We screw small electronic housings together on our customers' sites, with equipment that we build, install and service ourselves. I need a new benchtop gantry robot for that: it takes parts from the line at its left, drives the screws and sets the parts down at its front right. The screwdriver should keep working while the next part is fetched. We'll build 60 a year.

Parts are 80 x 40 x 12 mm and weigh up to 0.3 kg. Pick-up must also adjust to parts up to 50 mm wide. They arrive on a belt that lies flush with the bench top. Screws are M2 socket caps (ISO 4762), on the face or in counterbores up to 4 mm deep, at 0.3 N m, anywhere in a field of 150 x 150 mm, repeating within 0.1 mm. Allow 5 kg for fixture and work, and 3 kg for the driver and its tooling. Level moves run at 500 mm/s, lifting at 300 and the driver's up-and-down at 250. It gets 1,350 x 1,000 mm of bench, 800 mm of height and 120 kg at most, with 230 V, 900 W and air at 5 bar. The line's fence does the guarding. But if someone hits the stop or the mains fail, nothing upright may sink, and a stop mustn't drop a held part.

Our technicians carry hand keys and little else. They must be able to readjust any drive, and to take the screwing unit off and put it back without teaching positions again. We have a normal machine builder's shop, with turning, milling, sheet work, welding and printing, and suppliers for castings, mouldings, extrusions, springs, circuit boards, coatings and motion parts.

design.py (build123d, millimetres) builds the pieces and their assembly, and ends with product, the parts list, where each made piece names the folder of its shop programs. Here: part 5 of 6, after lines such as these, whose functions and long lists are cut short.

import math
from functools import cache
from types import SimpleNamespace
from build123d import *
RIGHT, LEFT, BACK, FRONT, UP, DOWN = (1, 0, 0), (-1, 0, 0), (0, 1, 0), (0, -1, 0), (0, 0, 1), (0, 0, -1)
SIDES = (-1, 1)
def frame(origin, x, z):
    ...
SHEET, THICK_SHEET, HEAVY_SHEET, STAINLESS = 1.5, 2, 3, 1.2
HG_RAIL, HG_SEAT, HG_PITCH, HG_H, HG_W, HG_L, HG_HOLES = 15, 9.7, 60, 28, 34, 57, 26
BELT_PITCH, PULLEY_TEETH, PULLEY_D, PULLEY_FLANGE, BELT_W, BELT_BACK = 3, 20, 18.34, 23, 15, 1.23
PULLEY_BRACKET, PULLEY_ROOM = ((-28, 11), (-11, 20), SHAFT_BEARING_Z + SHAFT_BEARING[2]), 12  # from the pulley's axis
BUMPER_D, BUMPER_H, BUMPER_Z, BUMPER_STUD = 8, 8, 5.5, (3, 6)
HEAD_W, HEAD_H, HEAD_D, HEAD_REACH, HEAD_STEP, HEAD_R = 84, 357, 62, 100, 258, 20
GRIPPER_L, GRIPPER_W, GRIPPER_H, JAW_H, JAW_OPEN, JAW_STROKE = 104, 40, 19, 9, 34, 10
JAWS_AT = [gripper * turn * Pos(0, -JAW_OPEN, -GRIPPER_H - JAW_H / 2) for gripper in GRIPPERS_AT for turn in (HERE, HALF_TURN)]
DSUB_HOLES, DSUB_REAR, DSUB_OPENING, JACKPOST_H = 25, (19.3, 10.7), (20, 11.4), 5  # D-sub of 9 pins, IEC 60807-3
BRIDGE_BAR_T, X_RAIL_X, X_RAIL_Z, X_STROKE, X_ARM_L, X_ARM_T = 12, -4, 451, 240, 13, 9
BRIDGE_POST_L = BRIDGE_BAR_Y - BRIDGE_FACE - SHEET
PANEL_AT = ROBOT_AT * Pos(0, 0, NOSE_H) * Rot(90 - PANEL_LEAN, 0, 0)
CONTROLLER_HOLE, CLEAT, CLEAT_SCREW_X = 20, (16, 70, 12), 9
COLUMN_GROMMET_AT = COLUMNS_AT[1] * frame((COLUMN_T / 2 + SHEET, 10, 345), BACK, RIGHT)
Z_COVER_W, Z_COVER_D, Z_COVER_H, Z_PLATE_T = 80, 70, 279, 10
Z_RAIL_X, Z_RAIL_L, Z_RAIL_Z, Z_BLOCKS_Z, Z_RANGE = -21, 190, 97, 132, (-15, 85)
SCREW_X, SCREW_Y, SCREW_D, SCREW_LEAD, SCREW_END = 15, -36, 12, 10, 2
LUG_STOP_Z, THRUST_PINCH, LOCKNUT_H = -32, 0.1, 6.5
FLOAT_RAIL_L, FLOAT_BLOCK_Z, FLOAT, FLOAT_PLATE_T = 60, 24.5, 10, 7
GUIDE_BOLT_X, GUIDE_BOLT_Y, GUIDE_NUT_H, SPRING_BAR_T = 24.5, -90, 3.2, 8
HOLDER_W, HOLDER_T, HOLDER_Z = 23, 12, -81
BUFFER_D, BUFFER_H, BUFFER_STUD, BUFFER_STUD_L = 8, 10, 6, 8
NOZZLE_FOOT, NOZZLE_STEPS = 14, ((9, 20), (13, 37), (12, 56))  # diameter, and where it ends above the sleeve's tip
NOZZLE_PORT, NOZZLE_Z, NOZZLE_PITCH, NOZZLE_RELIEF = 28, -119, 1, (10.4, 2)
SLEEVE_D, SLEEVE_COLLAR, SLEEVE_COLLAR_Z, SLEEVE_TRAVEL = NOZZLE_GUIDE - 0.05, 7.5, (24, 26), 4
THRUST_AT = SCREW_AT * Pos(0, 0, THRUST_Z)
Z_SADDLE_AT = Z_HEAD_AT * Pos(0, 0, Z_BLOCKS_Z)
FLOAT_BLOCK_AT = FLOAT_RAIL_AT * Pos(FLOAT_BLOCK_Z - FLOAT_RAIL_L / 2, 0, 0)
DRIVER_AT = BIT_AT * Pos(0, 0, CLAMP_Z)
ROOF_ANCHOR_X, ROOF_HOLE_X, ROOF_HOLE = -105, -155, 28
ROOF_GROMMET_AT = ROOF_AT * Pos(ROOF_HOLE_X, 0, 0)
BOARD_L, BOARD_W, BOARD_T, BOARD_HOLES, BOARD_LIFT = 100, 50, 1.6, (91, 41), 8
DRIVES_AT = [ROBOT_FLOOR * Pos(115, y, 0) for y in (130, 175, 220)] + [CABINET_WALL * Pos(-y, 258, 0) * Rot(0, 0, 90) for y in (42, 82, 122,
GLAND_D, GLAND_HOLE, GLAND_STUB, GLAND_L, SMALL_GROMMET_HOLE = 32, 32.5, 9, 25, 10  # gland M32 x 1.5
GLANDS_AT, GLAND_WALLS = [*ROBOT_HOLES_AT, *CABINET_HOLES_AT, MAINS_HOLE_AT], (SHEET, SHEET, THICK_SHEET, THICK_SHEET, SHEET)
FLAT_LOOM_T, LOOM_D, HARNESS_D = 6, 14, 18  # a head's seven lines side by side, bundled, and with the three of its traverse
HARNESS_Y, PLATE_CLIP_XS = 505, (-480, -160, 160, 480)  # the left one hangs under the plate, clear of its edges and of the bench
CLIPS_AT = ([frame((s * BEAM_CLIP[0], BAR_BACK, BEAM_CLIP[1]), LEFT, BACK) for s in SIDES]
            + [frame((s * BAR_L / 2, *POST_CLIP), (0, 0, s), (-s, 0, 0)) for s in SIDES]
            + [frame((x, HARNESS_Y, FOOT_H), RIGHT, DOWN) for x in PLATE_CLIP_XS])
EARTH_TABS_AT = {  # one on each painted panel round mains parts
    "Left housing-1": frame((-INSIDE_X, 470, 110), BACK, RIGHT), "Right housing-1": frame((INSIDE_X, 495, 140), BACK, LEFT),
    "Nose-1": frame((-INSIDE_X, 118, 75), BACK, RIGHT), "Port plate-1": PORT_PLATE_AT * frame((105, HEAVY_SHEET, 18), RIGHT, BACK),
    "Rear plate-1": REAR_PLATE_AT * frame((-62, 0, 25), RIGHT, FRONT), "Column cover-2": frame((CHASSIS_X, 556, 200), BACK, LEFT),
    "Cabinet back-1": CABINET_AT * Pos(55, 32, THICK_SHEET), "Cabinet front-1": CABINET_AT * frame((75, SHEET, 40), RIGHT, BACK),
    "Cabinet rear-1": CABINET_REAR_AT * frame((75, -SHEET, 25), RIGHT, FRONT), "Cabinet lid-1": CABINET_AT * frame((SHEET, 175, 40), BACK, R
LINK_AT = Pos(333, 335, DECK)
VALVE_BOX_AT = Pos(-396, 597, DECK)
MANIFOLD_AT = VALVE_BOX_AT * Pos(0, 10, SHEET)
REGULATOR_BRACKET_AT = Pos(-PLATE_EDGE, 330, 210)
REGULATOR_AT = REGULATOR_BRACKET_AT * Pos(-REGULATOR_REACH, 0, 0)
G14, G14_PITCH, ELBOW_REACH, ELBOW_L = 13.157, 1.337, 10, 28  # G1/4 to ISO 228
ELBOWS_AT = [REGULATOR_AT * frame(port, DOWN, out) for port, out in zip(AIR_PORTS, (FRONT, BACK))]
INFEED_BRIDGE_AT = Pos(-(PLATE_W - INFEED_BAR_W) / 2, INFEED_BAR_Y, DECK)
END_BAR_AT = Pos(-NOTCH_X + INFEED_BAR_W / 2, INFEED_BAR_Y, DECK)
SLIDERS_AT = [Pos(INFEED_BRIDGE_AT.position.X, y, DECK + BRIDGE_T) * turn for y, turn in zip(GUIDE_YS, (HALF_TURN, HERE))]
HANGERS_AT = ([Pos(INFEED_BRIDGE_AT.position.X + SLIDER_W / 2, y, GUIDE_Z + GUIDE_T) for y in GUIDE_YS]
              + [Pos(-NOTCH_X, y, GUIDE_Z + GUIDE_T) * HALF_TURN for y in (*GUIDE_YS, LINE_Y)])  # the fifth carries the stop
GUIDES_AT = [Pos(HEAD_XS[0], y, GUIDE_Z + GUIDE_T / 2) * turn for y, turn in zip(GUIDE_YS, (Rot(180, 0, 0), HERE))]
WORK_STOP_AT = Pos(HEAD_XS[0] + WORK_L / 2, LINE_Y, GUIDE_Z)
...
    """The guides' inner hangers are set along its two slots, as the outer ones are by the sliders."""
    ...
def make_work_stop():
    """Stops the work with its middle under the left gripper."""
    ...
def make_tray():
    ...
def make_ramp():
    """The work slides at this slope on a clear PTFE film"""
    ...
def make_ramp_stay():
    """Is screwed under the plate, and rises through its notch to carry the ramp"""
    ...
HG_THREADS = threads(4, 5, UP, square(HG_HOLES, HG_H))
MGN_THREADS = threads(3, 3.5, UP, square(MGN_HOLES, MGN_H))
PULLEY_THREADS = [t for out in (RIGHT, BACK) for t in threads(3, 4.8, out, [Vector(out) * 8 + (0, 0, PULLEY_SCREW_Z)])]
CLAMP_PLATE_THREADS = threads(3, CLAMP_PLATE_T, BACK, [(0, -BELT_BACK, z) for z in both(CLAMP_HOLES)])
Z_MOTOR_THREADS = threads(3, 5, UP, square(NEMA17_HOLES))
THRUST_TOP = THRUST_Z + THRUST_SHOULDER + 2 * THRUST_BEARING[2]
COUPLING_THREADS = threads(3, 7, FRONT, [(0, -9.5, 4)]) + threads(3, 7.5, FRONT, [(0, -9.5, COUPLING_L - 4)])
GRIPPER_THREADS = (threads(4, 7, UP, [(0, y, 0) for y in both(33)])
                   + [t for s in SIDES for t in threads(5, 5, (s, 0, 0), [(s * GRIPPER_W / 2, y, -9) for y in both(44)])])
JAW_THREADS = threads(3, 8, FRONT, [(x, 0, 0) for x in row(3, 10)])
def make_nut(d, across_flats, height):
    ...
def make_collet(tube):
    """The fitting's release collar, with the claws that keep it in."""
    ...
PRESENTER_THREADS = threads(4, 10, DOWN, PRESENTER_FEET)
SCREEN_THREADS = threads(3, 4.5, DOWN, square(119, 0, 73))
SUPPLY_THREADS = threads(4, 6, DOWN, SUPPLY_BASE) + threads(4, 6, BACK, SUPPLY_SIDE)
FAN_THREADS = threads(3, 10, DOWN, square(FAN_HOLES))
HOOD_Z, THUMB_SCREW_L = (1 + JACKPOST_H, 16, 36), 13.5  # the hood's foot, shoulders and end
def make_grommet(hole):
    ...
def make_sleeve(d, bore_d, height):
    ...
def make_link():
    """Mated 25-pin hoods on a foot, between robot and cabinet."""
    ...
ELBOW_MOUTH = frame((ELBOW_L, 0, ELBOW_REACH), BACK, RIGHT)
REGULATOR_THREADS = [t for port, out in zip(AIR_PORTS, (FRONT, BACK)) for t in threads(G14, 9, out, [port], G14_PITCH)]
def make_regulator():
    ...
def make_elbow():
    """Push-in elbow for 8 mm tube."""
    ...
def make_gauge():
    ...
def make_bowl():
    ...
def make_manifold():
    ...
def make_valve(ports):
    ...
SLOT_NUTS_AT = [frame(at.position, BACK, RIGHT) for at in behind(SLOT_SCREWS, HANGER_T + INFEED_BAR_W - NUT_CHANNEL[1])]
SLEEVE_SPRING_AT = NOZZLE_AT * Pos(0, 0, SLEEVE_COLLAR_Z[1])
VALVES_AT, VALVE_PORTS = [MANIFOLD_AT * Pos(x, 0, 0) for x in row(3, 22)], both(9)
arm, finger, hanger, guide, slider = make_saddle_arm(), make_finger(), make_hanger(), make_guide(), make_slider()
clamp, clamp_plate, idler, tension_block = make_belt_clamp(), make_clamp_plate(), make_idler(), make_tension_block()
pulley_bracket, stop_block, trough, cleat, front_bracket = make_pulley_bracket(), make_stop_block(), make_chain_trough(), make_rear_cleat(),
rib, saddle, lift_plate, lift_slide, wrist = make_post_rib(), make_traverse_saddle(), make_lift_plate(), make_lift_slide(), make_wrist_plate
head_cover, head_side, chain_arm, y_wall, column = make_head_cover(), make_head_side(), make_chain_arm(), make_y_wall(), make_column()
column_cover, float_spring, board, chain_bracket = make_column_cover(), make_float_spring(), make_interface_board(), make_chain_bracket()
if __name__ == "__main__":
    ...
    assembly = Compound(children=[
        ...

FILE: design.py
        *[at * make_grommet(SMALL_GROMMET_HOLE) for at in SMALL_HOLES_AT],  # Small grommet
        ROOF_GROMMET_AT * make_grommet(ROOF_HOLE),  # Roof grommet-1
        COLUMN_GROMMET_AT * make_grommet(CONTROLLER_HOLE),  # Column grommet-1
        LINK_AT * make_link(),  # Link connector-1

        VALVE_BOX_AT * make_valve_base(),  # Valve base-1
        VALVE_BOX_AT * make_valve_cover(),  # Valve cover-1
        MANIFOLD_AT * make_manifold(),  # Manifold-1
        *[at * make_valve(VALVE_PORTS) for at in VALVES_AT[:2]],  # Valve
        VALVES_AT[2] * make_valve(VALVE_PORTS[1:]),  # Vacuum valve-1
        REGULATOR_BRACKET_AT * make_regulator_bracket(),  # Regulator bracket-1
        REGULATOR_AT * make_regulator(),  # Regulator-1
        REGULATOR_AT * Pos(0, 0, THICK_SHEET) * make_sleeve(34, 28, 8),  # Regulator ring-1
        REGULATOR_AT * frame((-26, 0, -16), BACK, LEFT) * make_gauge(),  # Gauge-1
        REGULATOR_AT * Pos(0, 0, -45) * make_bowl(),  # Bowl-1
        *[at * make_elbow() for at in ELBOWS_AT],  # Air elbow
        *[at * ELBOW_MOUTH * make_collet(8) for at in ELBOWS_AT],  # Elbow collar

        INFEED_BRIDGE_AT * make_infeed_bridge(),  # Infeed bridge-1
        END_BAR_AT * make_end_bar(),  # End bar-1
        *[at * slider for at in SLIDERS_AT],  # Slider
        *[at * hanger for at in HANGERS_AT],  # Hanger
        *[at * make_nut(4, 7, GUIDE_NUT_H) for at in SLOT_NUTS_AT],  # Slot nut
        *[at * guide for at in GUIDES_AT],  # Guide
        WORK_STOP_AT * make_work_stop(),  # Work stop-1
        TRAY_AT * make_tray(),  # Tray-1
        RAMP_AT * make_ramp(),  # Ramp-1
        RAMP_AT * make_ramp_stay(),  # Ramp stay-1

        *RAIL_SCREWS.copies(),  # Rail screw
        *BLOCK_SCREWS.copies(),  # Block screw
        *MOTOR_SCREWS.copies(),  # Motor screw
        *PULLEY_BRACKET_SCREWS.copies(),  # Pulley bracket screw
        *STOP_BLOCK_SCREWS.copies(),  # Stop block screw
        *JACK_SCREWS.copies(),  # Jack screw
        *PULLEY_SCREWS.copies(),  # Pulley set screw
        *IDLER_BOLTS.copies(),  # Idler bolt
        *BEAM_TENSION_SCREWS.copies(),  # Beam tension screw
        *LIFT_TENSION_SCREWS.copies(),  # Lift tension screw
        *TENSION_SCREWS.copies(),  # Tension screw
        *BELT_SCREWS.copies(),  # Belt screw
        *CLAMP_SCREWS.copies(),  # Clamp screw
        *FOOT_SCREWS.copies(),  # Foot screw
        *POST_SCREWS.copies(),  # Post screw
        *RIB_FOOT_SCREWS.copies(),  # Rib foot screw
        *RIB_SCREWS.copies(),  # Rib screw
        *BAR_SCREWS.copies(),  # Bar screw
        *BEAM_COVER_SCREWS.copies(),  # Beam cover screw
        *STRIP_SCREWS.copies(),  # Strip screw
        *TROUGH_SCREWS.copies(),  # Trough screw
        *ANCHOR_SCREWS.copies(),  # Anchor screw
        *CHAIN_SCREWS.copies(),  # Chain screw
        *SADDLE_SCREWS.copies(),  # Saddle screw
        *ARM_SCREWS.copies(),  # Arm screw
        *HEAD_COVER_SCREWS.copies(),  # Head cover screw
        *CHAIN_ARM_SCREWS.copies(),  # Chain arm screw
        *CHAIN_BRACKET_SCREWS.copies(),  # Chain bracket screw
        *CLIP_SCREWS.copies(),  # Clip screw
        *WRIST_SCREWS.copies(),  # Wrist screw
        *GRIPPER_SCREWS.copies(),  # Gripper screw
        *FINGER_SCREWS.copies(),  # Finger screw
        *ROBOT_SCREWS.copies(),  # Robot screw
        *BRACKET_SCREWS.copies(),  # Bracket screw
        *Y_WALL_SCREWS.copies(),  # Y wall screw
        *Y_BAR_SCREWS.copies(),  # Y bar screw
        *Y_COVER_SCREWS.copies(),  # Y cover screw
        *Y_TOP_SCREWS.copies(),  # Y top screw
        *TABLE_SCREWS.copies(),  # Table screw
        *NEST_SCREWS.copies(),  # Nest screw
        *PART_SENSOR_SCREWS.copies(),  # Part sensor screw

        *PORT_PLATE_SCREWS.copies(),  # Port plate screw
        *REAR_PLATE_SCREWS.copies(),  # Rear plate screw
        *CLEAT_SCREWS.copies(),  # Cleat screw
        *REAR_TOP_SCREWS.copies(),  # Rear top screw
        *NOSE_SCREWS.copies(),  # Nose screw
        *HOUSING_SCREWS.copies(),  # Housing screw
        *HOUSING_TOP_SCREWS.copies(),  # Housing top screw
        *SCREEN_SCREWS.copies(),  # Screen screw
        *COLUMN_SCREWS.copies(),  # Column screw
        *COLUMN_COVER_SCREWS.copies(),  # Column cover screw
        *CONTROLLER_SCREWS.copies(),  # Controller screw
        *BRIDGE_SCREWS.copies(),  # Bridge screw
        *BRIDGE_FACE_SCREWS.copies(),  # Bridge face screw
        *BRIDGE_TOP_SCREWS.copies(),  # Bridge top screw
        *Z_PLATE_SCREWS.copies(),  # Z plate screw
        *Z_RAIL_SCREWS.copies(),  # Z rail screw
        *THRUST_SCREWS.copies(),  # Bearing block screw
        *THRUST_CAP_SCREWS.copies(),  # Bearing cap screw
        *MOUNT_SCREWS.copies(),  # Mount screw
        *Z_MOTOR_SCREWS.copies(),  # Z motor screw
        *COUPLING_SCREWS.copies(),  # Coupling set screw
        *Z_BLOCK_SCREWS.copies(),  # Z block screw
        *NUT_SCREWS.copies(),  # Nut screw
        *Z_SLIDE_SCREWS.copies(),  # Z slide screw
        *FLOAT_RAIL_SCREWS.copies(),  # Float rail screw
        *FLOAT_BLOCK_SCREWS.copies(),  # Float block screw
        *SPRING_BAR_SCREWS.copies(),  # Spring bar screw
        *DRIVER_SCREWS.copies(),  # Driver clamp screw
        *SEAT_SCREWS.copies(),  # Driver seat screw
        *GUIDE_BOLTS.copies(),  # Guide bolt
        *HOLDER_SCREWS.copies(),  # Holder screw
        *EJECTOR_SCREWS.copies(),  # Ejector screw
        *FILTER_SCREWS.copies(),  # Filter screw
        *Z_COVER_SCREWS.copies(),  # Z cover screw
        *SHELF_POST_SCREWS.copies(),  # Shelf post screw
        *SHELF_BLOCK_SCREWS.copies(),  # Shelf block screw
        *SHELF_PLATE_SCREWS.copies(),  # Shelf plate screw
        *PRESENTER_SCREWS.copies(),  # Presenter screw
        *GUARD_SCREWS.copies(),  # Guard screw
        *DRIVE_SCREWS.copies(),  # Drive screw
        *SUPPLY_SCREWS.copies(),  # Supply screw
        *CARRIER_SCREWS.copies(),  # Carrier screw
        *SUPPLY_SIDE_SCREWS.copies(),  # Supply side screw
        *DIN_SCREWS.copies(),  # DIN rail screw
        *BOARD_SCREWS.copies(),  # Board screw
        *INLET_SCREWS.copies(),  # Inlet screw
        *EARTH_SCREWS.copies(),  # Earth screw
        *MOUNTING_SCREWS.copies(),  # Mounting screw
        *CABINET_SCREWS.copies(),  # Cabinet screw
        *CABINET_END_SCREWS.copies(),  # Cabinet end screw
        *LID_SCREWS.copies(),  # Lid screw
        *FAN_SCREWS.copies(),  # Fan screw
        *LINK_SCREWS.copies(),  # Link screw
        *VALVE_BASE_SCREWS.copies(),  # Valve base screw
        *MANIFOLD_SCREWS.copies(),  # Manifold screw
        *VALVE_COVER_SCREWS.copies(),  # Valve cover screw
        *REGULATOR_SCREWS.copies(),  # Regulator screw
        *INFEED_BRIDGE_SCREWS.copies(),  # Infeed bridge screw
        *END_BAR_SCREWS.copies(),  # End bar screw
        *SLIDER_SCREWS.copies(),  # Slider screw
        *HANGER_SCREWS.copies(),  # Hanger screw
        *SLOT_SCREWS.copies(),  # Slot screw
        *GUIDE_SCREWS.copies(),  # Guide screw
        *TRAY_SCREWS.copies(),  # Tray screw
        *STAY_SCREWS.copies(),  # Stay screw
        *RAMP_SCREWS.copies(),  # Ramp screw
        *BUTTON_BOX_SCREWS.copies(),  # Button box screw
        *TEACH_SCREWS.copies(),  # Teach box screw

        *RAIL_PINS.copies(),  # Rail pin
        *Z_RAIL_PINS.copies(),  # Z rail pin
        *POST_DOWELS.copies(),  # Post dowel
        *ROBOT_DOWELS.copies(),  # Robot dowel
        *BEAM_DOWELS.copies(),  # Beam dowel
        *CHASSIS_DOWELS.copies(),  # Chassis dowel
        *BAR_DOWELS.copies(),  # Bar dowel
        *PLATE_DOWELS.copies(),  # Plate dowel
        *NEST_DOWELS.copies(),  # Dowel
        *SHELF_DOWELS.copies(),  # Shelf dowel
        *FLOAT_DOWELS.copies(),  # Float dowel
    ])

    # ------------------------------------------------------------ product

    def named(piece, first=1, last=None):
        return [f"{piece}-{k}" for k in range(first, (last or first) + 1)]

    def every(*pieces):
        """All copies of these sets of screws, or of these (piece, count) pairs; a bare name has one copy."""
        counted = [(p.name, len(p.places)) if isinstance(p, Screws) else (p, 1) if isinstance(p, str) else p for p in pieces]
        return [name for piece, count in counted for name in named(piece, 1, count)]

    def share(piece, k, each=None):
        """The copies that belong to the k-th axis, head or jaw."""
        return named(getattr(piece, "name", piece), k * each + 1, (k + 1) * each)

    def xyz(at, point=(0, 0, 0)):
        return [round(v, 3) for v in (at * Pos(*point)).position]

    def way_of(at, way=UP):
        return [round(a - b, 3) for a, b in zip((at * Pos(*way)).position, at.position)]

    def made(material, finish, *names):
        return {name: {"folder": name.lower().replace(" ", "_"), "material": material, "finish": finish} for name in names}

    def bought(what, *parts):
        """Parts (name, material, finish, grams, threads) of one bought article."""
        keys = ("material", "finish", "grams", "threads")
        return {name: {"bought": what, **{k: v for k, v in zip(keys, facts) if v}} for name, *facts in parts}

    def male(d, pitch, z0, z1):
        return [{"male": True, "d": d, "pitch": pitch, "from": [0, 0, z0], "to": [0, 0, z1]}]

    def female(d, pitch, z0, z1):
        return [{"male": False, "d": d, "pitch": pitch, "from": [0, 0, z0], "to": [0, 0, z1]}]

    ALUMINIUM, MILD, INOX = "aluminium 6061-T6", "steel DC01", "stainless steel 304"
    WHITE, BLACK, DARK, GREY = "#e6e8ee paint", "#17171a paint", "#1b1b1e plastic", "#b9bcc0 plastic"
    RED, GREEN, BLUE = "#d01f24 plastic", "#1c9a4c plastic", "#2f62d0 plastic"

    pieces = {
        **made(ALUMINIUM, "aluminium", "Base plate", "Left post", "Right post", "Post rib", "Beam bar", "Traverse saddle", "Saddle arm", "Lift plate", "Lift slide",
               "Wrist plate", "Finger", "Belt clamp", "Pulley bracket", "Stop block", "Y wall", "Y bar", "Y saddle", "Nest", "Column", "Bridge bar", "X saddle", "Z plate",
               "Bearing block", "Bearing cap", "Motor mount", "Z saddle", "Z slide", "Infeed bridge", "End bar", "Slider", "Guide",
               "Work stop", "Chain arm", "Z chain arm", "Shelf post", "Mounting plate", "Rear cleat", "Supply carrier"),
        **made(ALUMINIUM, "#1d1d20 aluminium", "Table", "Spring bar", "Float plate", "Driver seat", "Driver cap", "Nozzle holder", "Shelf block", "Shelf plate"),
        **made(MILD, WHITE, "Beam cover", "Beam strip", "Chain trough", "Head cover", "Head side", "Nose", "Panel", "Left housing", "Right housing", "Port plate", "Rear plate",
               "Y cover", "Column cover", "Bridge cover", "Bridge strip", "Z cover", "Shelf guard", "Cabinet back", "Cabinet front",
               "Cabinet rear", "Cabinet lid", "Valve base", "Valve cover", "Regulator bracket"),
        **made(MILD, BLACK, "Shelf"),
        **made("mild steel S235", "zinc steel", "Chassis", "Tension block", "Chain bracket"),
        **made(INOX, "stainless steel", "Front bracket", "Hanger", "Tray", "Ramp", "Ramp stay", "Button box"),
        **made("stainless steel 303", "stainless steel", "Nozzle", "Nozzle sleeve"),
        **made("spring steel", "steel", "Float spring", "Sleeve spring"),
        **made("ABS", "#ececea plastic", "Teach box", "Teach base"),
        **made("FR4", "green plastic", "Interface board"),

        **bought("profile linear guide, size 15 (HSR15R)", *[(name, "steel", "steel", round(1.45 * length)) for name, length in
                                                             (("Beam rail", BEAM_RAIL_L), ("Lift rail", LIFT_RAIL_L), ("Y rail", Y_RAIL_L), ("X rail", X_RAIL_L))],
                 ("Guide block", "steel", "steel", 180, HG_THREADS)),
        **bought("MGN12H miniature linear guide", ("Z rail", "steel", "steel", 124), ("Float rail", "steel", "steel", 39),
                 ("Z block", "steel", "steel", 54, MGN_THREADS), ("Float block", "steel", "steel", 54, MGN_THREADS)),
        **bought("closed-loop stepper motor NEMA 23, 2 N m, 48 V 4 A, shaft 8 x 43, 1000-line encoder",
                 ("Traverse motor", "steel", BLACK, 760), ("Traverse rotor", "steel", "steel", 330), ("Traverse encoder", "ABS", DARK, 90)),
        **bought("closed-loop stepper motor NEMA 23, 1.2 N m, 48 V 3 A, shaft 8 x 37, 1000-line encoder, 24 V power-off brake of 1 N m",
                 ("Lift motor", "steel", BLACK, 500), ("Lift rotor", "steel", "steel", 220), ("Lift brake", "steel", "steel", 280), ("Lift encoder", "ABS", DARK, 90)),
        **bought("closed-loop stepper motor NEMA 23, 1.2 N m, 48 V 3 A, shaft 8 x 39, 1000-line encoder",
                 ("Axis motor", "steel", BLACK, 500), ("Axis rotor", "steel", "steel", 220), ("Axis encoder", "ABS", DARK, 90)),
        **bought("closed-loop stepper motor NEMA 17, 0.5 N m, 48 V 2 A, 1000-line encoder, 24 V power-off brake of 0.3 N m",
                 ("Z motor", "steel", BLACK, 260, Z_MOTOR_THREADS), ("Z rotor", "steel", "steel", 95), ("Z brake", "steel", "steel", 130), ("Z encoder", "ABS", DARK, 40)),
        **bought("timing pulley HTD 3M, 20 teeth, bore 8", ("Pulley", "aluminium", "aluminium", 13, PULLEY_THREADS)),
        **{name: {"bought": f"timing belt HTD {a.teeth * BELT_PITCH}-3M-15, corded", "material": "rubber", "finish": "black rubber", "grams": round(0.13 * a.teeth)}
           for name, a in (("Traverse belt", TRAVERSES[0]), ("Lift belt", LIFTS[0]), ("Y belt", Y_AXIS), ("X belt", X_AXIS))},
        **bought("toothed clamp plate for HTD 3M x 15", ("Clamp plate", "steel", "zinc steel", 13, CLAMP_PLATE_THREADS)),
        **bought("toothed idler pulley HTD 3M, 20 teeth, on two ball bearings, bore 5", ("Idler", "aluminium", "aluminium", 12), ("Idler hub", "steel", "steel", 4)),
        **bought("deep-groove ball bearing MR148ZZ, 8 x 14 x 4", ("Shaft inner ring", "steel", "steel", 1), ("Shaft outer ring", "steel", "steel", 1)),
        **bought("angular-contact ball bearing 708, 8 x 22 x 7", ("Thrust inner ring", "steel", "steel", 3), ("Thrust outer ring", "steel", "steel", 9)),
        **bought("ball screw 1210 with flanged nut", ("Ball screw", "steel", "steel", 135, male(8, 1, THRUST_TOP - 1, THRUST_TOP + 7)), ("Ball nut", "steel", "steel", 125)),
        **bought("beam coupling 5 x 6", ("Coupling", "aluminium", "aluminium", 13, COUPLING_THREADS)),
        **bought("stop pin M6 with a polyurethane sleeve 8 x 10", ("Buffer", "steel", BLACK, 5, male(BUFFER_STUD, 1, 0, -BUFFER_STUD_L))),
        **bought("polyurethane bumper 8 x 8 on a stud M3, Shore A 90", ("Bumper", "TPU", "black rubber", 1, male(BUMPER_STUD[0], 0.5, 0, -BUMPER_STUD[1]))),
        **bought("drag chain 15 x 20, R28, 330 long, with end brackets", ("Head chain end", "PA6-GF30", DARK)),
        **bought("drag chain 15 x 20, R38, 370 long, with end brackets", ("Bridge chain end", "PA6-GF30", DARK)),
        **bought("sintered bronze bush 4 x 8 x 12, oil-filled", ("Nozzle bush", "sintered bronze", "bronze", 3)),
        **bought("inductive proximity switch M8 x 1, 2 mm on all metals, 24 V NPN", ("Home switch", "brass", "chrome", 12, male(8, 1, 0, -28))),
        **bought("ISO4035 M8x1", ("Switch nut",), ("Strap nut",)),
        **bought("prevailing-torque bearing locknut M8 x 1", ("Bearing locknut", "steel", "steel", 6, female(8, 1, 0, LOCKNUT_H))),
        **bought("ISO4032 M4", ("Guide nut",), ("Slot nut",)),
        **bought("ISO4032 M3", ("Anchor nut",)),
        **bought("thin hexagon nut M12 x 1", ("Nozzle nut", "steel", "steel", 8, female(12, NOZZLE_PITCH, 0, 6))),
        **{d.name: {"bought": d.bought} for d in DOWELS.values()},
        **bought("CLINCH M3", ("Clinch nut",)),
        **bought("STANDOFF M3x8", ("Clinch standoff",)),
        **bought("hexagon standoff M3 x 8, male and female", ("Board standoff", "brass", "brass", 2, male(3, 0.5, 0, -5) + female(3, 0.5, BOARD_LIFT, BOARD_LIFT - 6))),
        **bought("hexagon standoff M4, male and female", ("Cover standoff", "steel", "zinc steel", 14, male(4, 0.7, 0, -8) + female(4, 0.7, BRIDGE_POST_L, BRIDGE_POST_L - 8))),
        **bought("rubber foot 38 x 28 with steel washer", ("Foot", "rubber", "black rubber", 32)),
        **bought("spacer 30 x 10, bore 6.6", ("Robot pad", "PA6", DARK, 8)),

        **bought("pneumatic parallel gripper: two double-acting cylinders of bore 12, rack-synchronised jaws, 24 V reed switch", ("Gripper", "aluminium", "aluminium", 190, GRIPPER_THREADS),
                 ("Jaw", "steel", "steel", 40, JAW_THREADS), ("Grip switch", "PBT-GF30", DARK, 3)),
        **bought("push-in fitting M5 for 4 mm tube", ("Fitting", "brass", DARK, 4, male(5, 0.8, 0, -3.5)), ("Fitting collar", "acetal (POM)", BLUE, 1)),
        **bought("push-in fitting M3 for 4 mm tube", ("Nozzle fitting", "brass", "chrome", 3, male(3, 0.5, 0, -2.5))),
        **bought("electric screwdriver: brushless motor 30 V 60 W, planetary gear and clutch, 0.1 to 0.9 N m, 4 mm bit", ("Driver", "aluminium", BLACK, 380),
                 ("Clutch ring", "steel", "steel", 30), ("Spindle", "steel", "steel", 25), ("Bit", "steel", "steel", 8)),
        **bought("screwdriver controller 230 V to 30 V, 60 W", ("Driver controller", "steel", WHITE, 650)),
        **bought("screw presenter for vacuum pickup, M1 to M5, 24 V 18 W", ("Presenter", "steel", WHITE, 2900, PRESENTER_THREADS), ("Presenter side", "steel", BLACK, 230),
                 ("Presenter lid", "PC", "#4a3a36 plastic", 18), ("Presenter rail", "steel", "#77726a steel", 110), ("Presenter eye", "ABS", BLUE, 2),
                 ("Presenter knob", "ABS", DARK, 2), ("Presenter rivet", "steel", "steel"), ("Presenter plug", "brass", "chrome", 4)),
        **bought("vacuum ejector with switch, -85 kPa", ("Ejector", "PBT-GF30", GREY, 25)),
        **bought("in-line vacuum filter for 4 mm tube", ("Filter", "PC", "#d9d9d4 plastic", 18)),
        **bought("filter regulator G1/4 with gauge, 0.05 to 0.85 MPa", ("Regulator", "zinc", BLACK, 210, REGULATOR_THREADS + male(28, 1.5, 0, 11)),
                 ("Gauge", "steel", BLACK, 45), ("Bowl", "PC", "clear", 20)),
        **bought("push-in elbow G1/4 for 8 mm tube", ("Air elbow", "brass", DARK, 18, male(G14, G14_PITCH, 0, -7)), ("Elbow collar", "acetal (POM)", BLUE, 1)),
        **bought("panel ring M28 x 1.5", ("Regulator ring", "acetal (POM)", RED, 4, female(28, 1.5, 0, 8))),
        **bought("manifold with two 5/2 solenoid valves and a normally shut 3/2 one, 24 V 2.5 W", ("Manifold", "aluminium", "aluminium", 230),
                 ("Valve", "aluminium", DARK, 120), ("Vacuum valve", "aluminium", DARK, 110)),

        **bought("4.3 inch touchscreen, 24 V 5 W", ("Screen", "ABS", DARK, 280, SCREEN_THREADS), ("Screen glass", "glass", "#4a5168 plastic", 15),
                 ("Screen frame", "ABS", GREY, 8)),
        **bought("push button 16 mm, 24 V", ("Button", "steel", "chrome", 16, male(16, 1, 0, -20)), ("Green cap", "PC", GREEN, 1), ("Blue cap", "PC", BLUE, 1),
                 ("Yellow cap", "PC", "#d6a516 plastic", 1), ("Steel cap", "steel", "steel", 2)),
        **bought("panel nut M16 x 1", ("Button nut", "brass", "chrome", 3, female(16, 1, 0, 3))),
        **bought("emergency stop switch 22 mm, two NC contacts", ("Stop switch", "PA6", GREY, 35, male(22, 1, 0, -32)), ("Stop mushroom", "PA6", RED, 10)),
        **bought("panel nut M22 x 1", ("Stop nut", "PA6", DARK, 3, female(22, 1, 0, 5))),
        **bought("emergency stop switch 16 mm, two NC contacts", ("Deck stop switch", "PA6", DARK, 14, male(16, 1, 0, -24)), ("Deck mushroom", "PA6", RED, 4)),
        **bought("signal lamp 16 mm, 24 V", ("Lamp", "steel", "chrome", 12, male(16, 1, 0, -14))),
        **bought("wrist-strap earth socket M8 x 1", ("Strap socket", "brass", "chrome", 8, male(8, 1, 0, -8))),
        **bought("push key 7 mm", ("Key", "PA6", DARK, 2, male(7, 0.75, 0, -14)), ("Key cap", "ABS", "#0f6b42 plastic", 1)),
        **bought("panel nut M7 x 0.75", ("Key nut", "brass", "chrome", None, female(7, 0.75, 0, 2))),
        **bought("D-sub socket, 9 pins", ("Socket", "steel", "steel", 6)),
        **bought("D-sub jackpost M3", ("Jackpost", "brass", "chrome", 1, male(3, 0.5, 0, -1 - HEAVY_SHEET) + female(3, 0.5, JACKPOST_H, 1))),
        **bought("D-sub plug with hood and thumb screws M3, 9 pins", ("Teach plug", "ABS", DARK, 14), ("Plug screw", "steel", "chrome", 3, male(3, 0.5, -THUMB_SCREW_L, 5 - THUMB_SCREW_L))),
        **bought("D-sub coupling with hoods and foot, 25 pins", ("Link connector", "ABS", DARK, 90)),
        **bought("rocker switch, two poles, 250 V 10 A", ("Power switch", "PA6", "#12463a plastic", 5)),
        **bought("diffuse photoelectric sensor with swivel lens, 24 V NPN", ("Part sensor", "zinc", "chrome", 12)),
        **bought("fan 40 x 10, 24 V 1.5 W", ("Fan", "PBT-GF30", DARK, 15, FAN_THREADS)),
        **bought("top-hat rail 35 x 7.5", ("Long DIN rail", "steel", "zinc steel", 128), ("Short DIN rail", "steel", "zinc steel", 55)),
        **bought("PLC 24 V 8 W, transistor outputs, four pulse axes", ("PLC", "ABS", GREY, 450)),
        **bought("rail power supply 230 V to 24 V, 100 W", ("Logic supply", "PC", "#4d5157 plastic", 270)),
        **bought("contactor 230 V 9 A, 24 V coil, with a guided auxiliary contact", ("Contactor", "PA6", "#e2e2dc plastic", 230)),
        **bought("terminal blocks 2.5 mm2, five ways", ("Terminal block", "PA6", "#8c9096 plastic", 50)),
        **bought("earth terminal blocks 2.5 mm2, twelve ways", ("Earth block", "PA6", "#9db52a plastic", 90)),
        **bought("safety relay 24 V, two channels, three safety contacts, manual reset", ("Safety relay", "PA6", "#e3b91c plastic", 180)),
        **bought("closed-loop stepper drive 48 V 5 A", ("Stepper drive", "aluminium", BLACK, 270), ("Drive terminal", "PA6", GREEN, 20)),
        **bought("power supply 230 V to 48 V, 350 W", ("Motor supply", "aluminium", "aluminium", 760, SUPPLY_THREADS)),
        **bought("mains inlet IEC C14 with a slow 6.3 A fuse, 250 V", ("Mains inlet", "PA6", DARK, 16)),
        **bought("ring terminal M4", ("Earth lug", "copper", "steel", 1)),
        **bought("weld-on earth tab 6.3", ("Earth tab", "steel", "steel", 1)),
        **bought("cable gland M32 x 1.5 with multi-hole seal", ("Gland", "PA6", DARK, 24, male(GLAND_D, 1.5, 0, -GLAND_STUB))),
        **bought("gland locknut M32 x 1.5", ("Gland nut", "brass", "chrome", 11, female(GLAND_D, 1.5, 0, 4))),
        **bought(f"screw-on cable clamp {LOOM_D} mm", ("Cable clip", "PA6", DARK, 4)),
        **bought(f"screw-on cable clamp {HARNESS_D} mm", ("Post clip", "PA6", DARK, 4), ("Plate clip", "PA6", DARK, 4)),
        **{name: {"bought": f"rubber grommet for a {hole} mm hole", "material": "rubber", "finish": "black rubber"}
           for name, hole in (("Small grommet", SMALL_GROMMET_HOLE), ("Column grommet", CONTROLLER_HOLE), ("Roof grommet", ROOF_HOLE))},

        **{s.name: {"bought": s.bought, **({"finish": "stainless steel"} if s not in (FAN_SCREWS, PRESENTER_SCREWS) else {})} for s in SCREWS.values()},
    }
    pieces["Nozzle"]["threads"] = male(NOZZLE_STEPS[2][0], NOZZLE_PITCH, NOZZLE_STEPS[2][1], NOZZLE_STEPS[1][1] + NOZZLE_RELIEF[1])
    pieces["Nozzle holder"]["threads"] = female(NOZZLE_STEPS[2][0], NOZZLE_PITCH, 0, HOLDER_T)

    # Each belt axis, in the order of AXES: its motor's kind and number, rail, belt, and what it carries
    MOTORS = [("Traverse", 1), ("Traverse", 2), ("Lift", 1), ("Lift", 2), ("Axis", 1), ("Axis", 2)]
    RAIL_OF = ["Beam rail-1", "Beam rail-1", "Lift rail-1", "Lift rail-2", "Y rail-1", "X rail-1"]
    BELT_OF = ["Traverse belt-1", "Traverse belt-2", "Lift belt-1", "Lift belt-2", "Y belt-1", "X belt-1"]
    RAIL_SCREW_OF = [(k + bool(k), x) for k, (_, length) in enumerate(RAILS) for x in rail_holes(length, HG_PITCH)]

    def stator(k):
        kind, n = MOTORS[k]
        return [f"{kind} {part}-{n}" for part in ("motor", "encoder", "brake")[:2 + (kind == "Lift")]]

    def rotor(k):
        return "{} rotor-{}".format(*MOTORS[k])

    def tension_screws(k):
        screws = (BEAM_TENSION_SCREWS, LIFT_TENSION_SCREWS, TENSION_SCREWS)[k // 2]
        return screws, share(screws, k % 2, 2)

    def clinch_nuts(piece):
        """Copy and place of each nut in this piece."""
        nuts = [(name, at) for name, places in CLINCH_NUTS_AT.items() for at in places]
        return [(f"Clinch nut-{k + 1}", at) for k, (name, at) in enumerate(nuts) if name == piece]

    def rail_screws(k, chosen=lambda x: True):
        return [f"Rail screw-{i + 1}" for i, (axis, x) in enumerate(RAIL_SCREW_OF) if axis == k and chosen(x)]

    def stop_blocks(k):
        """Each stop block of an axis, with its screws."""
        first = sum(len(a.stop_blocks) for a in AXES[:k])
        return {f"Stop block-{j + 1}": share(STOP_BLOCK_SCREWS, j, 2) for j in range(first, first + len(AXES[k].stop_blocks))}

    def fixed_side(k):
        return [*stator(k), BELT_OF[k], *share(MOTOR_SCREWS, k, 4), *tension_screws(k)[1], *share("Bumper", k, 2), *share(PULLEY_BRACKET_SCREWS, k, 2),
                *[name for stop, screws in stop_blocks(k).items() for name in (stop, *screws)],
                *[f"{piece}-{k + 1}" for piece in ("Pulley bracket", "Shaft outer ring", "Tension block", "Jack screw", "Idler hub", "Idler bolt", "Home switch", "Switch nut")]]

    def moving_side(k):
        return [*share("Guide block", k, 2), *share(BLOCK_SCREWS, k, 8), *share(BELT_SCREWS, k, 2), *share(CLAMP_SCREWS, k, 2), f"Belt clamp-{k + 1}", f"Clamp plate-{k + 1}"]

    HEAD_BUMPERS = share("Bumper", len(AXES), 2)
    bodies = {"frame": ["Base plate-1"]}
    for h, side in enumerate(("left", "right")):
        bodies[f"{side} head"] = [*moving_side(h), *fixed_side(h + 2), RAIL_OF[h + 2], *rail_screws(h + 2), *share("Saddle arm", h, 2), *share("Head side", h, 2),
                                  *[f"{piece}-{h + 1}" for piece in ("Traverse saddle", "Lift plate", "Head cover", "Chain arm", "Chain bracket")],
                                  *share(SADDLE_SCREWS, h, 4), *share(ARM_SCREWS, h, 4), *share(HEAD_COVER_SCREWS, h, 4), *share(CHAIN_ARM_SCREWS, h, 2),
                                  *share(CHAIN_BRACKET_SCREWS, h, 2), f"Head chain end-{h + 3}", *share(CHAIN_SCREWS, h, 2), HEAD_BUMPERS[h]]
        bodies[f"{side} slide"] = [*moving_side(h + 2), *[f"{piece}-{h + 1}" for piece in ("Lift slide", "Wrist plate", "Gripper", "Grip switch")],
                                   *share("Fitting", h, 2), *share("Fitting collar", h, 2), *share(WRIST_SCREWS, h, 2), *share(GRIPPER_SCREWS, h, 2)]
        for j, end in enumerate(("front", "rear")):
            bodies[f"{side} {end} jaw"] = [f"Jaw-{2 * h + j + 1}", f"Finger-{2 * h + j + 1}", *share(FINGER_SCREWS, 2 * h + j, 3)]
    bodies["table"] = [*moving_side(4), *every("Y saddle", "Table", "Nest", TABLE_SCREWS, NEST_SCREWS), "Part sensor-2", "Part sensor screw-2"]
    bodies["carriage"] = [*moving_side(5), *named("Buffer", 1, 2), "Home switch-7", "Switch nut-7", *share(CHAIN_ARM_SCREWS, 2, 2), *dict(clinch_nuts("Z cover")),
                          "Bridge chain end-2", *share(CHAIN_SCREWS, 2, 2),
                          *every("X saddle", "Z plate", "Z rail", "Bearing block", ("Thrust outer ring", 2), "Bearing cap", "Motor mount", "Z motor", "Z brake", "Z encoder",
                                 "Ejector", "Filter", "Z cover", "Small grommet", "Z chain arm", Z_PLATE_SCREWS, Z_RAIL_SCREWS, THRUST_SCREWS, THRUST_CAP_SCREWS, MOUNT_SCREWS,
                                 Z_MOTOR_SCREWS, EJECTOR_SCREWS, FILTER_SCREWS, Z_COVER_SCREWS)]
    bodies["ball screw"] = every("Ball screw", ("Thrust inner ring", 2), "Bearing locknut", "Coupling", "Z rotor", COUPLING_SCREWS)
    bodies["z slide"] = every(("Z block", 2), "Ball nut", "Z saddle", "Z slide", "Float rail", "Spring bar", ("Float spring", 2), ("Guide nut", 2),
                              Z_BLOCK_SCREWS, NUT_SCREWS, Z_SLIDE_SCREWS, FLOAT_RAIL_SCREWS, SPRING_BAR_SCREWS, GUIDE_BOLTS)
    bodies["driver"] = every("Float block", "Float plate", "Driver seat", "Driver cap", "Driver", "Clutch ring", "Nozzle holder", "Nozzle", "Nozzle nut", "Nozzle fitting",
                             "Nozzle bush", "Sleeve spring", FLOAT_BLOCK_SCREWS, DRIVER_SCREWS, SEAT_SCREWS, HOLDER_SCREWS)
    bodies["spindle"], bodies["sleeve"] = every("Spindle", "Bit"), every("Nozzle sleeve")
    HOST_OF = {f"{d.name}-{k + 1}": host for d in DOWELS.values() for k, host in enumerate(d.hosts)}
    for copies in bodies.values():
        copies += [dowel for dowel, host in HOST_OF.items() if host in copies]

    def joint(name, kind, on, moves, at, way, **more):
        return {"name": name, "type": kind, "on": on, "moves": moves, "at": xyz(at), "axis": way_of(at, way), **more}

    # A stepper's holding torque over the pulley's pitch radius gives the peak force; 60% of it is left at speed
    PITCH_RADIUS = BELT_PITCH * PULLEY_TEETH / (2 * math.pi)
    joints, stops, couples, drives = [], [], [], []
    for k, a in enumerate(AXES):
        bodies[f"{a.name} rotor"] = [rotor(k), f"Pulley-{k + 1}", f"Shaft inner ring-{k + 1}", *share(PULLEY_SCREWS, k, 2)]
        bodies[f"{a.name} idler"] = [f"Idler-{k + 1}"]
        raised = {"after": {LIFTS[k].name: LIFTS[k].range[0]}} if a in TRAVERSES else {}
        joints += [joint(a.name, "slide", a.on, a.moves, a.carriage, RIGHT, range=a.range, **raised),
                   joint(f"{a.name} motor", "hinge", a.on, f"{a.name} rotor", a.pulley, UP),
                   joint(f"{a.name} idler", "hinge", a.on, f"{a.name} idler", a.idler, UP)]
        stops += [{"joint": a.name, "at": end, "between": [f"Belt clamp-{k + 1}", name]} for end, name in zip(a.range, share("Bumper", k, 2))]
        couples += [{"follows": f"{a.name} motor", "drive": a.name, "ratio": -360 / (BELT_PITCH * PULLEY_TEETH), "between": [f"Pulley-{k + 1}", f"Belt clamp-{k + 1}"], "belt": BELT_OF[k]},
                    {"follows": f"{a.name} idler", "drive": f"{a.name} motor", "between": [f"Idler-{k + 1}", f"Pulley-{k + 1}"], "belt": BELT_OF[k]}]
        peak = (2000 if a in TRAVERSES else 1200) / PITCH_RADIUS
        drives.append({"joint": a.name, "by": [stator(k)[0], rotor(k)], "rated": int(0.6 * peak), "peak": int(peak), "speed": 300 if a in LIFTS else 500, "brake": a in LIFTS})
    for h, side in enumerate(("left", "right")):
        jaws = share("Jaw", h, 2)
        joints += [joint(f"{side} grip", "slide", f"{side} slide", f"{side} front jaw", JAWS_AT[2 * h], BACK, range=[0, JAW_STROKE]),
                   joint(f"{side} rear jaw", "slide", f"{side} slide", f"{side} rear jaw", JAWS_AT[2 * h + 1], BACK, range=[0, JAW_STROKE])]
        stops += [{"joint": f"{side} grip", "at": end, "between": [jaws[0], f"Gripper-{h + 1}"]} for end in (0, JAW_STROKE)]
        # A pinion inside the gripper joins the jaws' racks; it and their teeth are not drawn
        couples.append({"follows": f"{side} rear jaw", "drive": f"{side} grip", "ratio": 1, "between": jaws[::-1], "unit": True})
        drives.append({"joint": f"{side} grip", "by": [f"Gripper-{h + 1}", jaws[0]], "rated": 45, "peak": 56, "speed": 100})
    joints += [joint("z", "slide", "carriage", "z slide", Z_SADDLE_AT, DOWN, range=list(Z_RANGE), after={"carriage": X_STROKE / 2, "table": Y_AXIS.range[1]}),
               joint("z motor", "hinge", "carriage", "ball screw", THRUST_AT, UP),
               joint("float", "slide", "z slide", "driver", FLOAT_BLOCK_AT, RIGHT, range=[0, FLOAT]),
               joint("sleeve", "slide", "driver", "sleeve", SLEEVE_SPRING_AT, UP, range=[0, SLEEVE_TRAVEL]),
               joint("spindle", "hinge", "driver", "spindle", DRIVER_AT, DOWN)]
    stops += [{"joint": "z", "at": end, "between": ["Z saddle-1", name]} for end, name in zip(Z_RANGE, named("Buffer", 1, 2))]
    stops += [{"joint": "sleeve", "at": end, "between": ["Nozzle sleeve-1", name]} for end, name in ((0, "Nozzle-1"), (SLEEVE_TRAVEL, "Nozzle bush-1"))]
    stops += [{"joint": "float", "at": 0, "between": ["Driver seat-1", "Guide bolt-1"]}, {"joint": "float", "at": FLOAT, "between": ["Float plate-1", "Spring bar-1"]}]
    couples.append({"follows": "z motor", "drive": "z", "ratio": 360 / SCREW_LEAD, "between": ["Ball screw-1", "Ball nut-1"], "unit": True})
    drives += [{"joint": "z", "by": ["Z motor-1", "Z rotor-1"], "rated": 170, "peak": 280, "speed": 250, "brake": True},
               {"joint": "spindle", "by": ["Driver-1", "Spindle-1"], "rated": 0.45, "peak": 0.9, "speed": 6000}]

    DIN_UNITS = {"Long DIN rail-1": ["PLC-1", "Logic supply-1", "Contactor-1", "Terminal block-1", "Earth block-1"], "Short DIN rail-1": ["PLC-2", "Safety relay-1"],
                 "Short DIN rail-2": ["Terminal block-2", "Earth block-2", "Terminal block-3"]}
    joins = [*[[f"Shaft outer ring-{k + 1}", f"Pulley bracket-{k + 1}", "press"] for k in range(len(AXES))],
             *[[f"Shaft inner ring-{k + 1}", rotor(k), "glue"] for k in range(len(AXES))],  # retaining compound
             *[[side, f"Head cover-{h + 1}", "weld"] for h in range(2) for side in share("Head side", h, 2)],  # TIG, ground flush
             ["Panel-1", "Nose-1", "weld"],  # TIG in stitches, filled and ground flush
             *[[f"Earth tab-{k + 1}", panel, "weld"] for k, panel in enumerate(EARTH_TABS_AT)],  # stud-welded, and masked for the powder
             *[[dowel, host, "press"] for dowel, host in HOST_OF.items()],
             ["Nozzle bush-1", "Nozzle-1", "press"],
             *[[nut, f"{piece}-1", "press"] for piece in CLINCH_NUTS_AT for nut, _ in clinch_nuts(piece)],
             *[[standoff, "Cabinet back-1", "press"] for standoff in named("Clinch standoff", 1, 4)],
             *[[unit, rail, "snap"] for rail, units in DIN_UNITS.items() for unit in units],
             ["Small grommet-1", "Z cover-1", "snap"], ["Small grommet-2", "Button box-1", "snap"],
             ["Roof grommet-1", "Bridge cover-1", "snap"], ["Column grommet-1", "Column cover-2", "snap"],
             ["Power switch-1", "Port plate-1", "snap"],
             ["Driver cap-1", "Driver-1", "clamp"], ["Teach base-1", "Base plate-1", "rests"]]

    def put(names, way=UP, travel=40, **more):
        return [{"put": [names] if isinstance(names, str) else names, "from": list(way), "travel": travel, **more}]

    def fasten(screws, names=None, **more):
        """One step for each way from which these screws are driven."""
        ways = {}
        for k, place in enumerate(screws.places):
            if names is None or f"{screws.name}-{k + 1}" in names:
                ways.setdefault(tuple(way_of(place)), []).append(f"{screws.name}-{k + 1}")
        return [step for way, copies in ways.items() for step in put(copies, way, screws.length + screws.sunk + 2, **more)]

    def pin(dowels, *hosts, driven=False):
        """Dowels are pressed in before the mating piece comes, or driven through their host once it is screwed down."""
        steps = []
        for host in hosts or dict.fromkeys(dowels.hosts):
            own = [k for k, name in enumerate(dowels.hosts) if name == host]
            steps += put([f"{dowels.name}-{k + 1}" for k in own], way_of(dowels.places[own[0]], DOWN if driven else UP), dowels.length + 2)
        return steps

    def aside(name, first, steps, way, travel):
        """Builds a group on the bench, and puts it in."""
        return [{"group": name, "steps": [{"put": [first] if isinstance(first, str) else first}, *steps]}, *put(f"@{name}", way, travel)]

    def uprights(piece):
        """Both copies take their dowels on the press, and are then stood on the chassis."""
        return [step for name in named(piece, 1, 2) for step in aside(name.lower(), name, pin(CHASSIS_DOWELS, name), UP, 40)]

    def panel_steps(piece):
        """What is pressed into a sheet piece or welded to it on the bench."""
        tabs = [(f"Earth tab-{k + 1}", at) for k, (panel, at) in enumerate(EARTH_TABS_AT.items()) if panel == piece]
        return [step for name, at in clinch_nuts(piece.rsplit("-", 1)[0]) + tabs for step in put(name, way_of(at), 6)]

    def panel(piece, way, travel, *steps):
        return aside(piece.lower(), piece, [*panel_steps(piece), *steps], way, travel)

    def gland_steps(k):
        return [*put(f"Gland-{k + 1}", way_of(GLANDS_AT[k]), 15), *put(f"Gland nut-{k + 1}", way_of(GLANDS_AT[k], DOWN), 15)]

    def housing_steps(h):
        """Each half goes in over the finished wiring, and comes off the same way."""
        piece, s = ("Left housing-1", "Right housing-1")[h], SIDES[h]
        group, _ = panel(piece, UP, 0, *put(f"Strap socket-{h + 1}"), *put(f"Strap nut-{h + 1}", DOWN, 15), *gland_steps(0)[:2 * h])
        return [group, {"put": [f"@{piece.lower()}"], "path": [[52 * s, 0, 0], [0, 0, 25], [110 * s, 0, 0]]}]

    def rail_steps(*axes):
        """The screws under the blocks go in while these are pushed along the rail."""
        k, out = axes[0], way_of(AXES[axes[0]].at)
        on_rail = {j: (AXES[k].at.inverse() * AXES[j].carriage).position.X for j in axes}
        hidden = lambda x: any(abs(x - at) < HG_L + 5 for at in on_rail.values())
        pushed = {name: way_of(AXES[k].at, (math.copysign(135, -at), 0, 0)) for j, at in on_rail.items() for name in share("Guide block", j, 2)}
        return [*pin(RAIL_PINS, RAIL_BEDS[max(k - 1, 0)]), *put([RAIL_OF[k], *pushed], out),
                *fasten(RAIL_SCREWS, rail_screws(k, lambda x: not hidden(x))), *fasten(RAIL_SCREWS, rail_screws(k, hidden), aside=pushed)]

    def drive_steps(k):
        out, behind, n = way_of(AXES[k].at), way_of(AXES[k].at, DOWN), k + 1
        along, back, (home, far), stop = way_of(AXES[k].at, RIGHT), way_of(AXES[k].at, LEFT), share("Bumper", k, 2), stop_blocks(k)
        first, *others = stop
        bracket = [*put([f"Shaft inner ring-{n}", f"Shaft outer ring-{n}"], out, 10), *put(home, along, 10)]
        return [*put([*stator(k), rotor(k)], behind, AXES[k].wall + PULLEY_BRACKET[2] + 5), *fasten(MOTOR_SCREWS, share(MOTOR_SCREWS, k, 4)),
                *put(f"Pulley-{n}", out), *fasten(PULLEY_SCREWS, share(PULLEY_SCREWS, k, 2)), *put(f"Home switch-{n}", behind, 25), *put(f"Switch nut-{n}", behind, 25),
                *aside(f"stop {n}", first, put(far, back, 10), out, 25), *each(others, out), *fasten(STOP_BLOCK_SCREWS, sum(stop.values(), [])),
                *aside(f"idler {n}", f"Tension block-{n}", [*fasten(JACK_SCREWS, [f"Jack screw-{n}"]), *put([f"Idler-{n}", f"Idler hub-{n}"], out),
                                                            *fasten(IDLER_BOLTS, [f"Idler bolt-{n}"])], out, 30), *fasten(*tension_screws(k)),
                {"put": [BELT_OF[k]], "in_place": "wound"},
                *aside(f"pulley bracket {n}", f"Pulley bracket-{n}", bracket, out, 35), *fasten(PULLEY_BRACKET_SCREWS, share(PULLEY_BRACKET_SCREWS, k, 2)),
                *put(f"Belt clamp-{n}", out), *put(f"Clamp plate-{n}", out), *fasten(BELT_SCREWS, share(BELT_SCREWS, k, 2))]

    def carriage_screws(k):
        return [*fasten(BLOCK_SCREWS, share(BLOCK_SCREWS, k, 8)), *fasten(CLAMP_SCREWS, share(CLAMP_SCREWS, k, 2))]

    def head_steps(h):
        n, outward = h + 1, (SIDES[h], 0, 0)
        slide = [*put(f"Wrist plate-{n}", DOWN), *fasten(WRIST_SCREWS, share(WRIST_SCREWS, h, 2)),
                 *put([f"Gripper-{n}", f"Grip switch-{n}", *share("Jaw", h, 2)], DOWN), *fasten(GRIPPER_SCREWS, share(GRIPPER_SCREWS, h, 2)),
                 *put(f"Finger-{2 * h + 1}", FRONT), *put(f"Finger-{2 * h + 2}", BACK), *fasten(FINGER_SCREWS, share(FINGER_SCREWS, h, 6)),
                 *[step for j in (1, 2) for step in put([f"Fitting-{2 * h + j}", f"Fitting collar-{2 * h + j}"], outward, 10)]]
        lift = [*pin(PLATE_DOWELS, f"Lift plate-{n}"), *rail_steps(h + 2), *drive_steps(h + 2)]
        chain = [*put(f"Chain bracket-{n}", (-SIDES[h], 0, 0), 10), *fasten(CHAIN_BRACKET_SCREWS, share(CHAIN_BRACKET_SCREWS, h, 2)),
                 *put(f"Head chain end-{h + 3}", DOWN, 25), *fasten(CHAIN_SCREWS, share(CHAIN_SCREWS, h, 2))]
        pushed = dict.fromkeys(share("Guide block", h + 2, 2), [0, 0, -150])
        return [*aside(f"lift {n}", f"Lift plate-{n}", lift, FRONT, 140), *fasten(ARM_SCREWS, share(ARM_SCREWS, h, 4), aside=pushed),
                *aside(f"chain arm {n}", f"Chain arm-{n}", chain, BACK, 140), *fasten(CHAIN_ARM_SCREWS, share(CHAIN_ARM_SCREWS, h, 2), aside=pushed),
                *aside(f"slide {n}", f"Lift slide-{n}", slide, FRONT, 90), *carriage_screws(h + 2),
                *aside(f"head cover {n}", f"Head cover-{n}", [*put(f"Head side-{2 * h + 1}", LEFT), *put(f"Head side-{2 * h + 2}", RIGHT)], UP, HEAD_H + 10),
                *fasten(HEAD_COVER_SCREWS, share(HEAD_COVER_SCREWS, h, 4))]

    def clip_steps(piece, pair, count=2):
        """The pair on the beam is the first, that on the posts the second, and those under the plate follow."""
        return [step for k in range(count) for step in (*put(f"{piece}-{k + 1}", way_of(CLIPS_AT[2 * pair + k]), 20), *fasten(CLIP_SCREWS, [f"Clip screw-{2 * pair + k + 1}"]))]

    def anchor_steps(k, end):
        return [*put(end), *fasten(ANCHOR_SCREWS, share(ANCHOR_SCREWS, k, 2)), *put(share("Anchor nut", k, 2), DOWN, 10)]

    def saddle_steps(h):
        piece = f"Traverse saddle-{h + 1}"
        steps = [*put(HEAD_BUMPERS[h], (-SIDES[h], 0, 0), 10), *pin(PLATE_DOWELS, piece), *put(share("Saddle arm", h, 2), FRONT), *fasten(SADDLE_SCREWS, share(SADDLE_SCREWS, h, 4))]
        return [*aside(f"saddle {h + 1}", piece, steps, FRONT, 40), *carriage_screws(h)]

    def each(units, way, travel=30):
        return [step for unit in units for step in put(unit, way, travel)]

    PANEL_OUT, PANEL_IN = way_of(PANEL_AT), way_of(PANEL_AT, DOWN)
    CAPS = ["Green cap-1", "Blue cap-1", "Yellow cap-1", "Steel cap-1", "Steel cap-2"]
    buttons = [[f"Button-{k + 1}", name] for k, name in enumerate(CAPS)]
    stepper_drives = [[f"Stepper drive-{k}", f"Drive terminal-{k}"] for k in range(1, len(DRIVES_AT) + 1)]
    z_blocks = named("Z block", 1, 2)

    order = [
        # The bare plate lies on trestles for all that is screwed from below; after that it stays on its feet
        {"put": ["Base plate-1"]}, *pin(POST_DOWELS), *pin(ROBOT_DOWELS), *put(every("Left post", "Right post")), *fasten(POST_SCREWS),
        *put(every(("Foot", 9)), DOWN), *fasten(FOOT_SCREWS),
        *each([*buttons[3:], every("Deck stop switch", "Deck mushroom"), "Lamp-1"], UP), *put("Button box-1", DOWN), *fasten(BUTTON_BOX_SCREWS),
        *put("Small grommet-2", BACK, 10), *put("Ramp stay-1", DOWN), *fasten(STAY_SCREWS), *clip_steps("Plate clip", 2, len(PLATE_CLIP_XS)),

        *put(every(("Robot pad", 4))),
        *aside("chassis", "Chassis-1", [*uprights("Y wall"), *fasten(Y_WALL_SCREWS), *uprights("Column"), *fasten(COLUMN_SCREWS),
                                        *put("Shelf post-1"), *fasten(SHELF_POST_SCREWS)], UP, 40),
        *fasten(ROBOT_SCREWS), *put("Earth lug-3"), *fasten(EARTH_SCREWS, ["Earth screw-3"]), *put("Rear cleat-1", RIGHT), *put("Rear cleat-2", LEFT), *fasten(CLEAT_SCREWS),
        *aside("motor supply", "Motor supply-1", [*put("Supply carrier-1", DOWN), *fasten(SUPPLY_SCREWS)], UP, 40), *fasten(CARRIER_SCREWS),
        *put("Long DIN rail-1"), *fasten(DIN_SCREWS, share(DIN_SCREWS, 0, 2)), *each(DIN_UNITS["Long DIN rail-1"], UP),
        *each(stepper_drives[:3], UP), *fasten(DRIVE_SCREWS, named(DRIVE_SCREWS.name, 1, 6)), *put("Earth lug-1"), *fasten(EARTH_SCREWS, ["Earth screw-1"]),
        *put(every(("Board standoff", 4))), *put("Interface board-1"), *fasten(BOARD_SCREWS, share(BOARD_SCREWS, 0, 4)),
        *panel("Port plate-1", FRONT, 25, *put(every(("Socket", 3)), FRONT), *put(every(("Jackpost", 6)), FRONT, 10), *put("Power switch-1", FRONT)), *fasten(PORT_PLATE_SCREWS),
        *aside("Y drive", "Y bar-1", [*rail_steps(4), *drive_steps(4)], UP, 150), *fasten(Y_BAR_SCREWS), *pin(BAR_DOWELS, "Y wall-1", "Y wall-2", driven=True),
        *aside("nose", "Nose-1", [*panel_steps("Nose-1"), *panel("Panel-1", PANEL_OUT, 40),
                                  *put(every("Screen", "Screen glass", "Screen frame"), PANEL_OUT), *fasten(SCREEN_SCREWS), *each(buttons[:3], PANEL_OUT),
                                  *put(every(("Button nut", 3)), PANEL_IN, 25), *put(every("Stop switch", "Stop mushroom"), PANEL_OUT), *put("Stop nut-1", PANEL_IN)], FRONT, 120),
        *fasten(NOSE_SCREWS),
        *put("Y saddle-1"), *carriage_screws(4), *put("Y cover-1"), *fasten(Y_COVER_SCREWS), *fasten(Y_TOP_SCREWS),
        *aside("table", "Table-1", [*pin(PLATE_DOWELS, "Table-1"), *pin(NEST_DOWELS)], UP, 40), *fasten(TABLE_SCREWS), *put("Nest-1"), *fasten(NEST_SCREWS),
        *put("Column cover-1", LEFT), *panel("Column cover-2", RIGHT, 40, *put("Column grommet-1", RIGHT, 10)), *fasten(COLUMN_COVER_SCREWS),
        *put("Driver controller-1", RIGHT), *fasten(CONTROLLER_SCREWS),
        *put("Bridge bar-1", FRONT), *fasten(BRIDGE_SCREWS), *pin(BAR_DOWELS, "Bridge bar-1", driven=True),
        *rail_steps(5), *drive_steps(5), *put("X saddle-1", FRONT), *carriage_screws(5),
        *put(every(("Cover standoff", 2)), FRONT), *panel("Bridge cover-1", FRONT, 140), *fasten(BRIDGE_FACE_SCREWS), *fasten(BRIDGE_TOP_SCREWS),
        *put("Roof grommet-1", UP, 10), *anchor_steps(2, "Bridge chain end-1"),
        *put("Bridge strip-1", FRONT), *fasten(STRIP_SCREWS, share(STRIP_SCREWS, 1, 4)),

        *aside("Z plate", "Z plate-1", [*pin(PLATE_DOWELS, "Z plate-1"), *pin(Z_RAIL_PINS)], FRONT, 40), *fasten(Z_PLATE_SCREWS),
        *put("Z chain arm-1", BACK), *fasten(CHAIN_ARM_SCREWS, share(CHAIN_ARM_SCREWS, 2, 2)), *put("Bridge chain end-2"), *fasten(CHAIN_SCREWS, share(CHAIN_SCREWS, 2, 2)),
        *put(["Z rail-1", *z_blocks], FRONT), *fasten(Z_RAIL_SCREWS, named(Z_RAIL_SCREWS.name, 1, 4), aside=dict.fromkeys(z_blocks, [0, 0, 10])),
        *fasten(Z_RAIL_SCREWS, named(Z_RAIL_SCREWS.name, 5, 8), aside=dict.fromkeys(z_blocks, [0, 0, -80])), *put(named("Buffer", 1, 2), FRONT, 15),
        *aside("bearings", "Bearing block-1", [*each([[f"Thrust inner ring-{k}", f"Thrust outer ring-{k}"] for k in (1, 2)], UP, 20),
                                               *put("Bearing cap-1"), *fasten(THRUST_CAP_SCREWS)], FRONT, 50), *fasten(THRUST_SCREWS),
        *put("Z saddle-1", FRONT, 50), *fasten(Z_BLOCK_SCREWS), *put(every("Ball screw", "Ball nut"), DOWN, 100), *fasten(NUT_SCREWS),
        *put("Bearing locknut-1", UP, 25), *put("Coupling-1", UP, 25),
        *aside("Z drive", "Motor mount-1", [*put(every("Z motor", "Z rotor", "Z brake", "Z encoder")), *fasten(Z_MOTOR_SCREWS), *put("Home switch-7"), *put("Switch nut-7")], UP, 115),
        *fasten(MOUNT_SCREWS), *fasten(COUPLING_SCREWS), *put("Ejector-1", FRONT), *fasten(EJECTOR_SCREWS),
        *put("Z slide-1", FRONT), *fasten(Z_SLIDE_SCREWS), *put(every("Float rail", "Float block"), FRONT), *fasten(FLOAT_RAIL_SCREWS, aside={"Float block-1": [0, 0, 46]}),
        *put("Spring bar-1", FRONT), *fasten(SPRING_BAR_SCREWS), *aside("float plate", "Float plate-1", pin(FLOAT_DOWELS), FRONT, 40), *fasten(FLOAT_BLOCK_SCREWS),
        *put("Driver seat-1", FRONT), *fasten(SEAT_SCREWS), *put(every(("Guide nut", 2)), FRONT, 20), *put(every(("Float spring", 2)), FRONT, 20), *fasten(GUIDE_BOLTS),
        *aside("nozzle", "Nozzle-1", [*each(every("Nozzle sleeve", "Sleeve spring", "Nozzle bush"), UP, 60), *put("Nozzle holder-1", UP, 25), *put("Nozzle nut-1"),
                                      *put("Nozzle fitting-1", RIGHT, 10)], FRONT, 40), *fasten(HOLDER_SCREWS),
        {"put": every("Driver", "Clutch ring", "Spindle", "Bit"), "path": [[0, 0, 60], [0, -40, 0]]}, *put("Driver cap-1", FRONT), *fasten(DRIVER_SCREWS),
        *panel("Z cover-1", UP, Z_COVER_H + 5, *put("Small grommet-1", LEFT, 10), *put("Filter-1", LEFT), *fasten(FILTER_SCREWS)), *fasten(Z_COVER_SCREWS),

        *panel("Rear plate-1", BACK, 115, *put("Mains inlet-1", BACK), *fasten(INLET_SCREWS), *gland_steps(1)), *fasten(REAR_PLATE_SCREWS), *fasten(REAR_TOP_SCREWS),
        *housing_steps(0), *housing_steps(1), *fasten(HOUSING_SCREWS), *fasten(HOUSING_TOP_SCREWS),
        *put("Front bracket-1", FRONT), *put("Front bracket-2", LEFT), *fasten(BRACKET_SCREWS),
        *aside("shelf block", "Shelf block-1", pin(SHELF_DOWELS), LEFT, 40), *fasten(SHELF_BLOCK_SCREWS), *put("Shelf plate-1", LEFT, 120), *fasten(SHELF_PLATE_SCREWS),
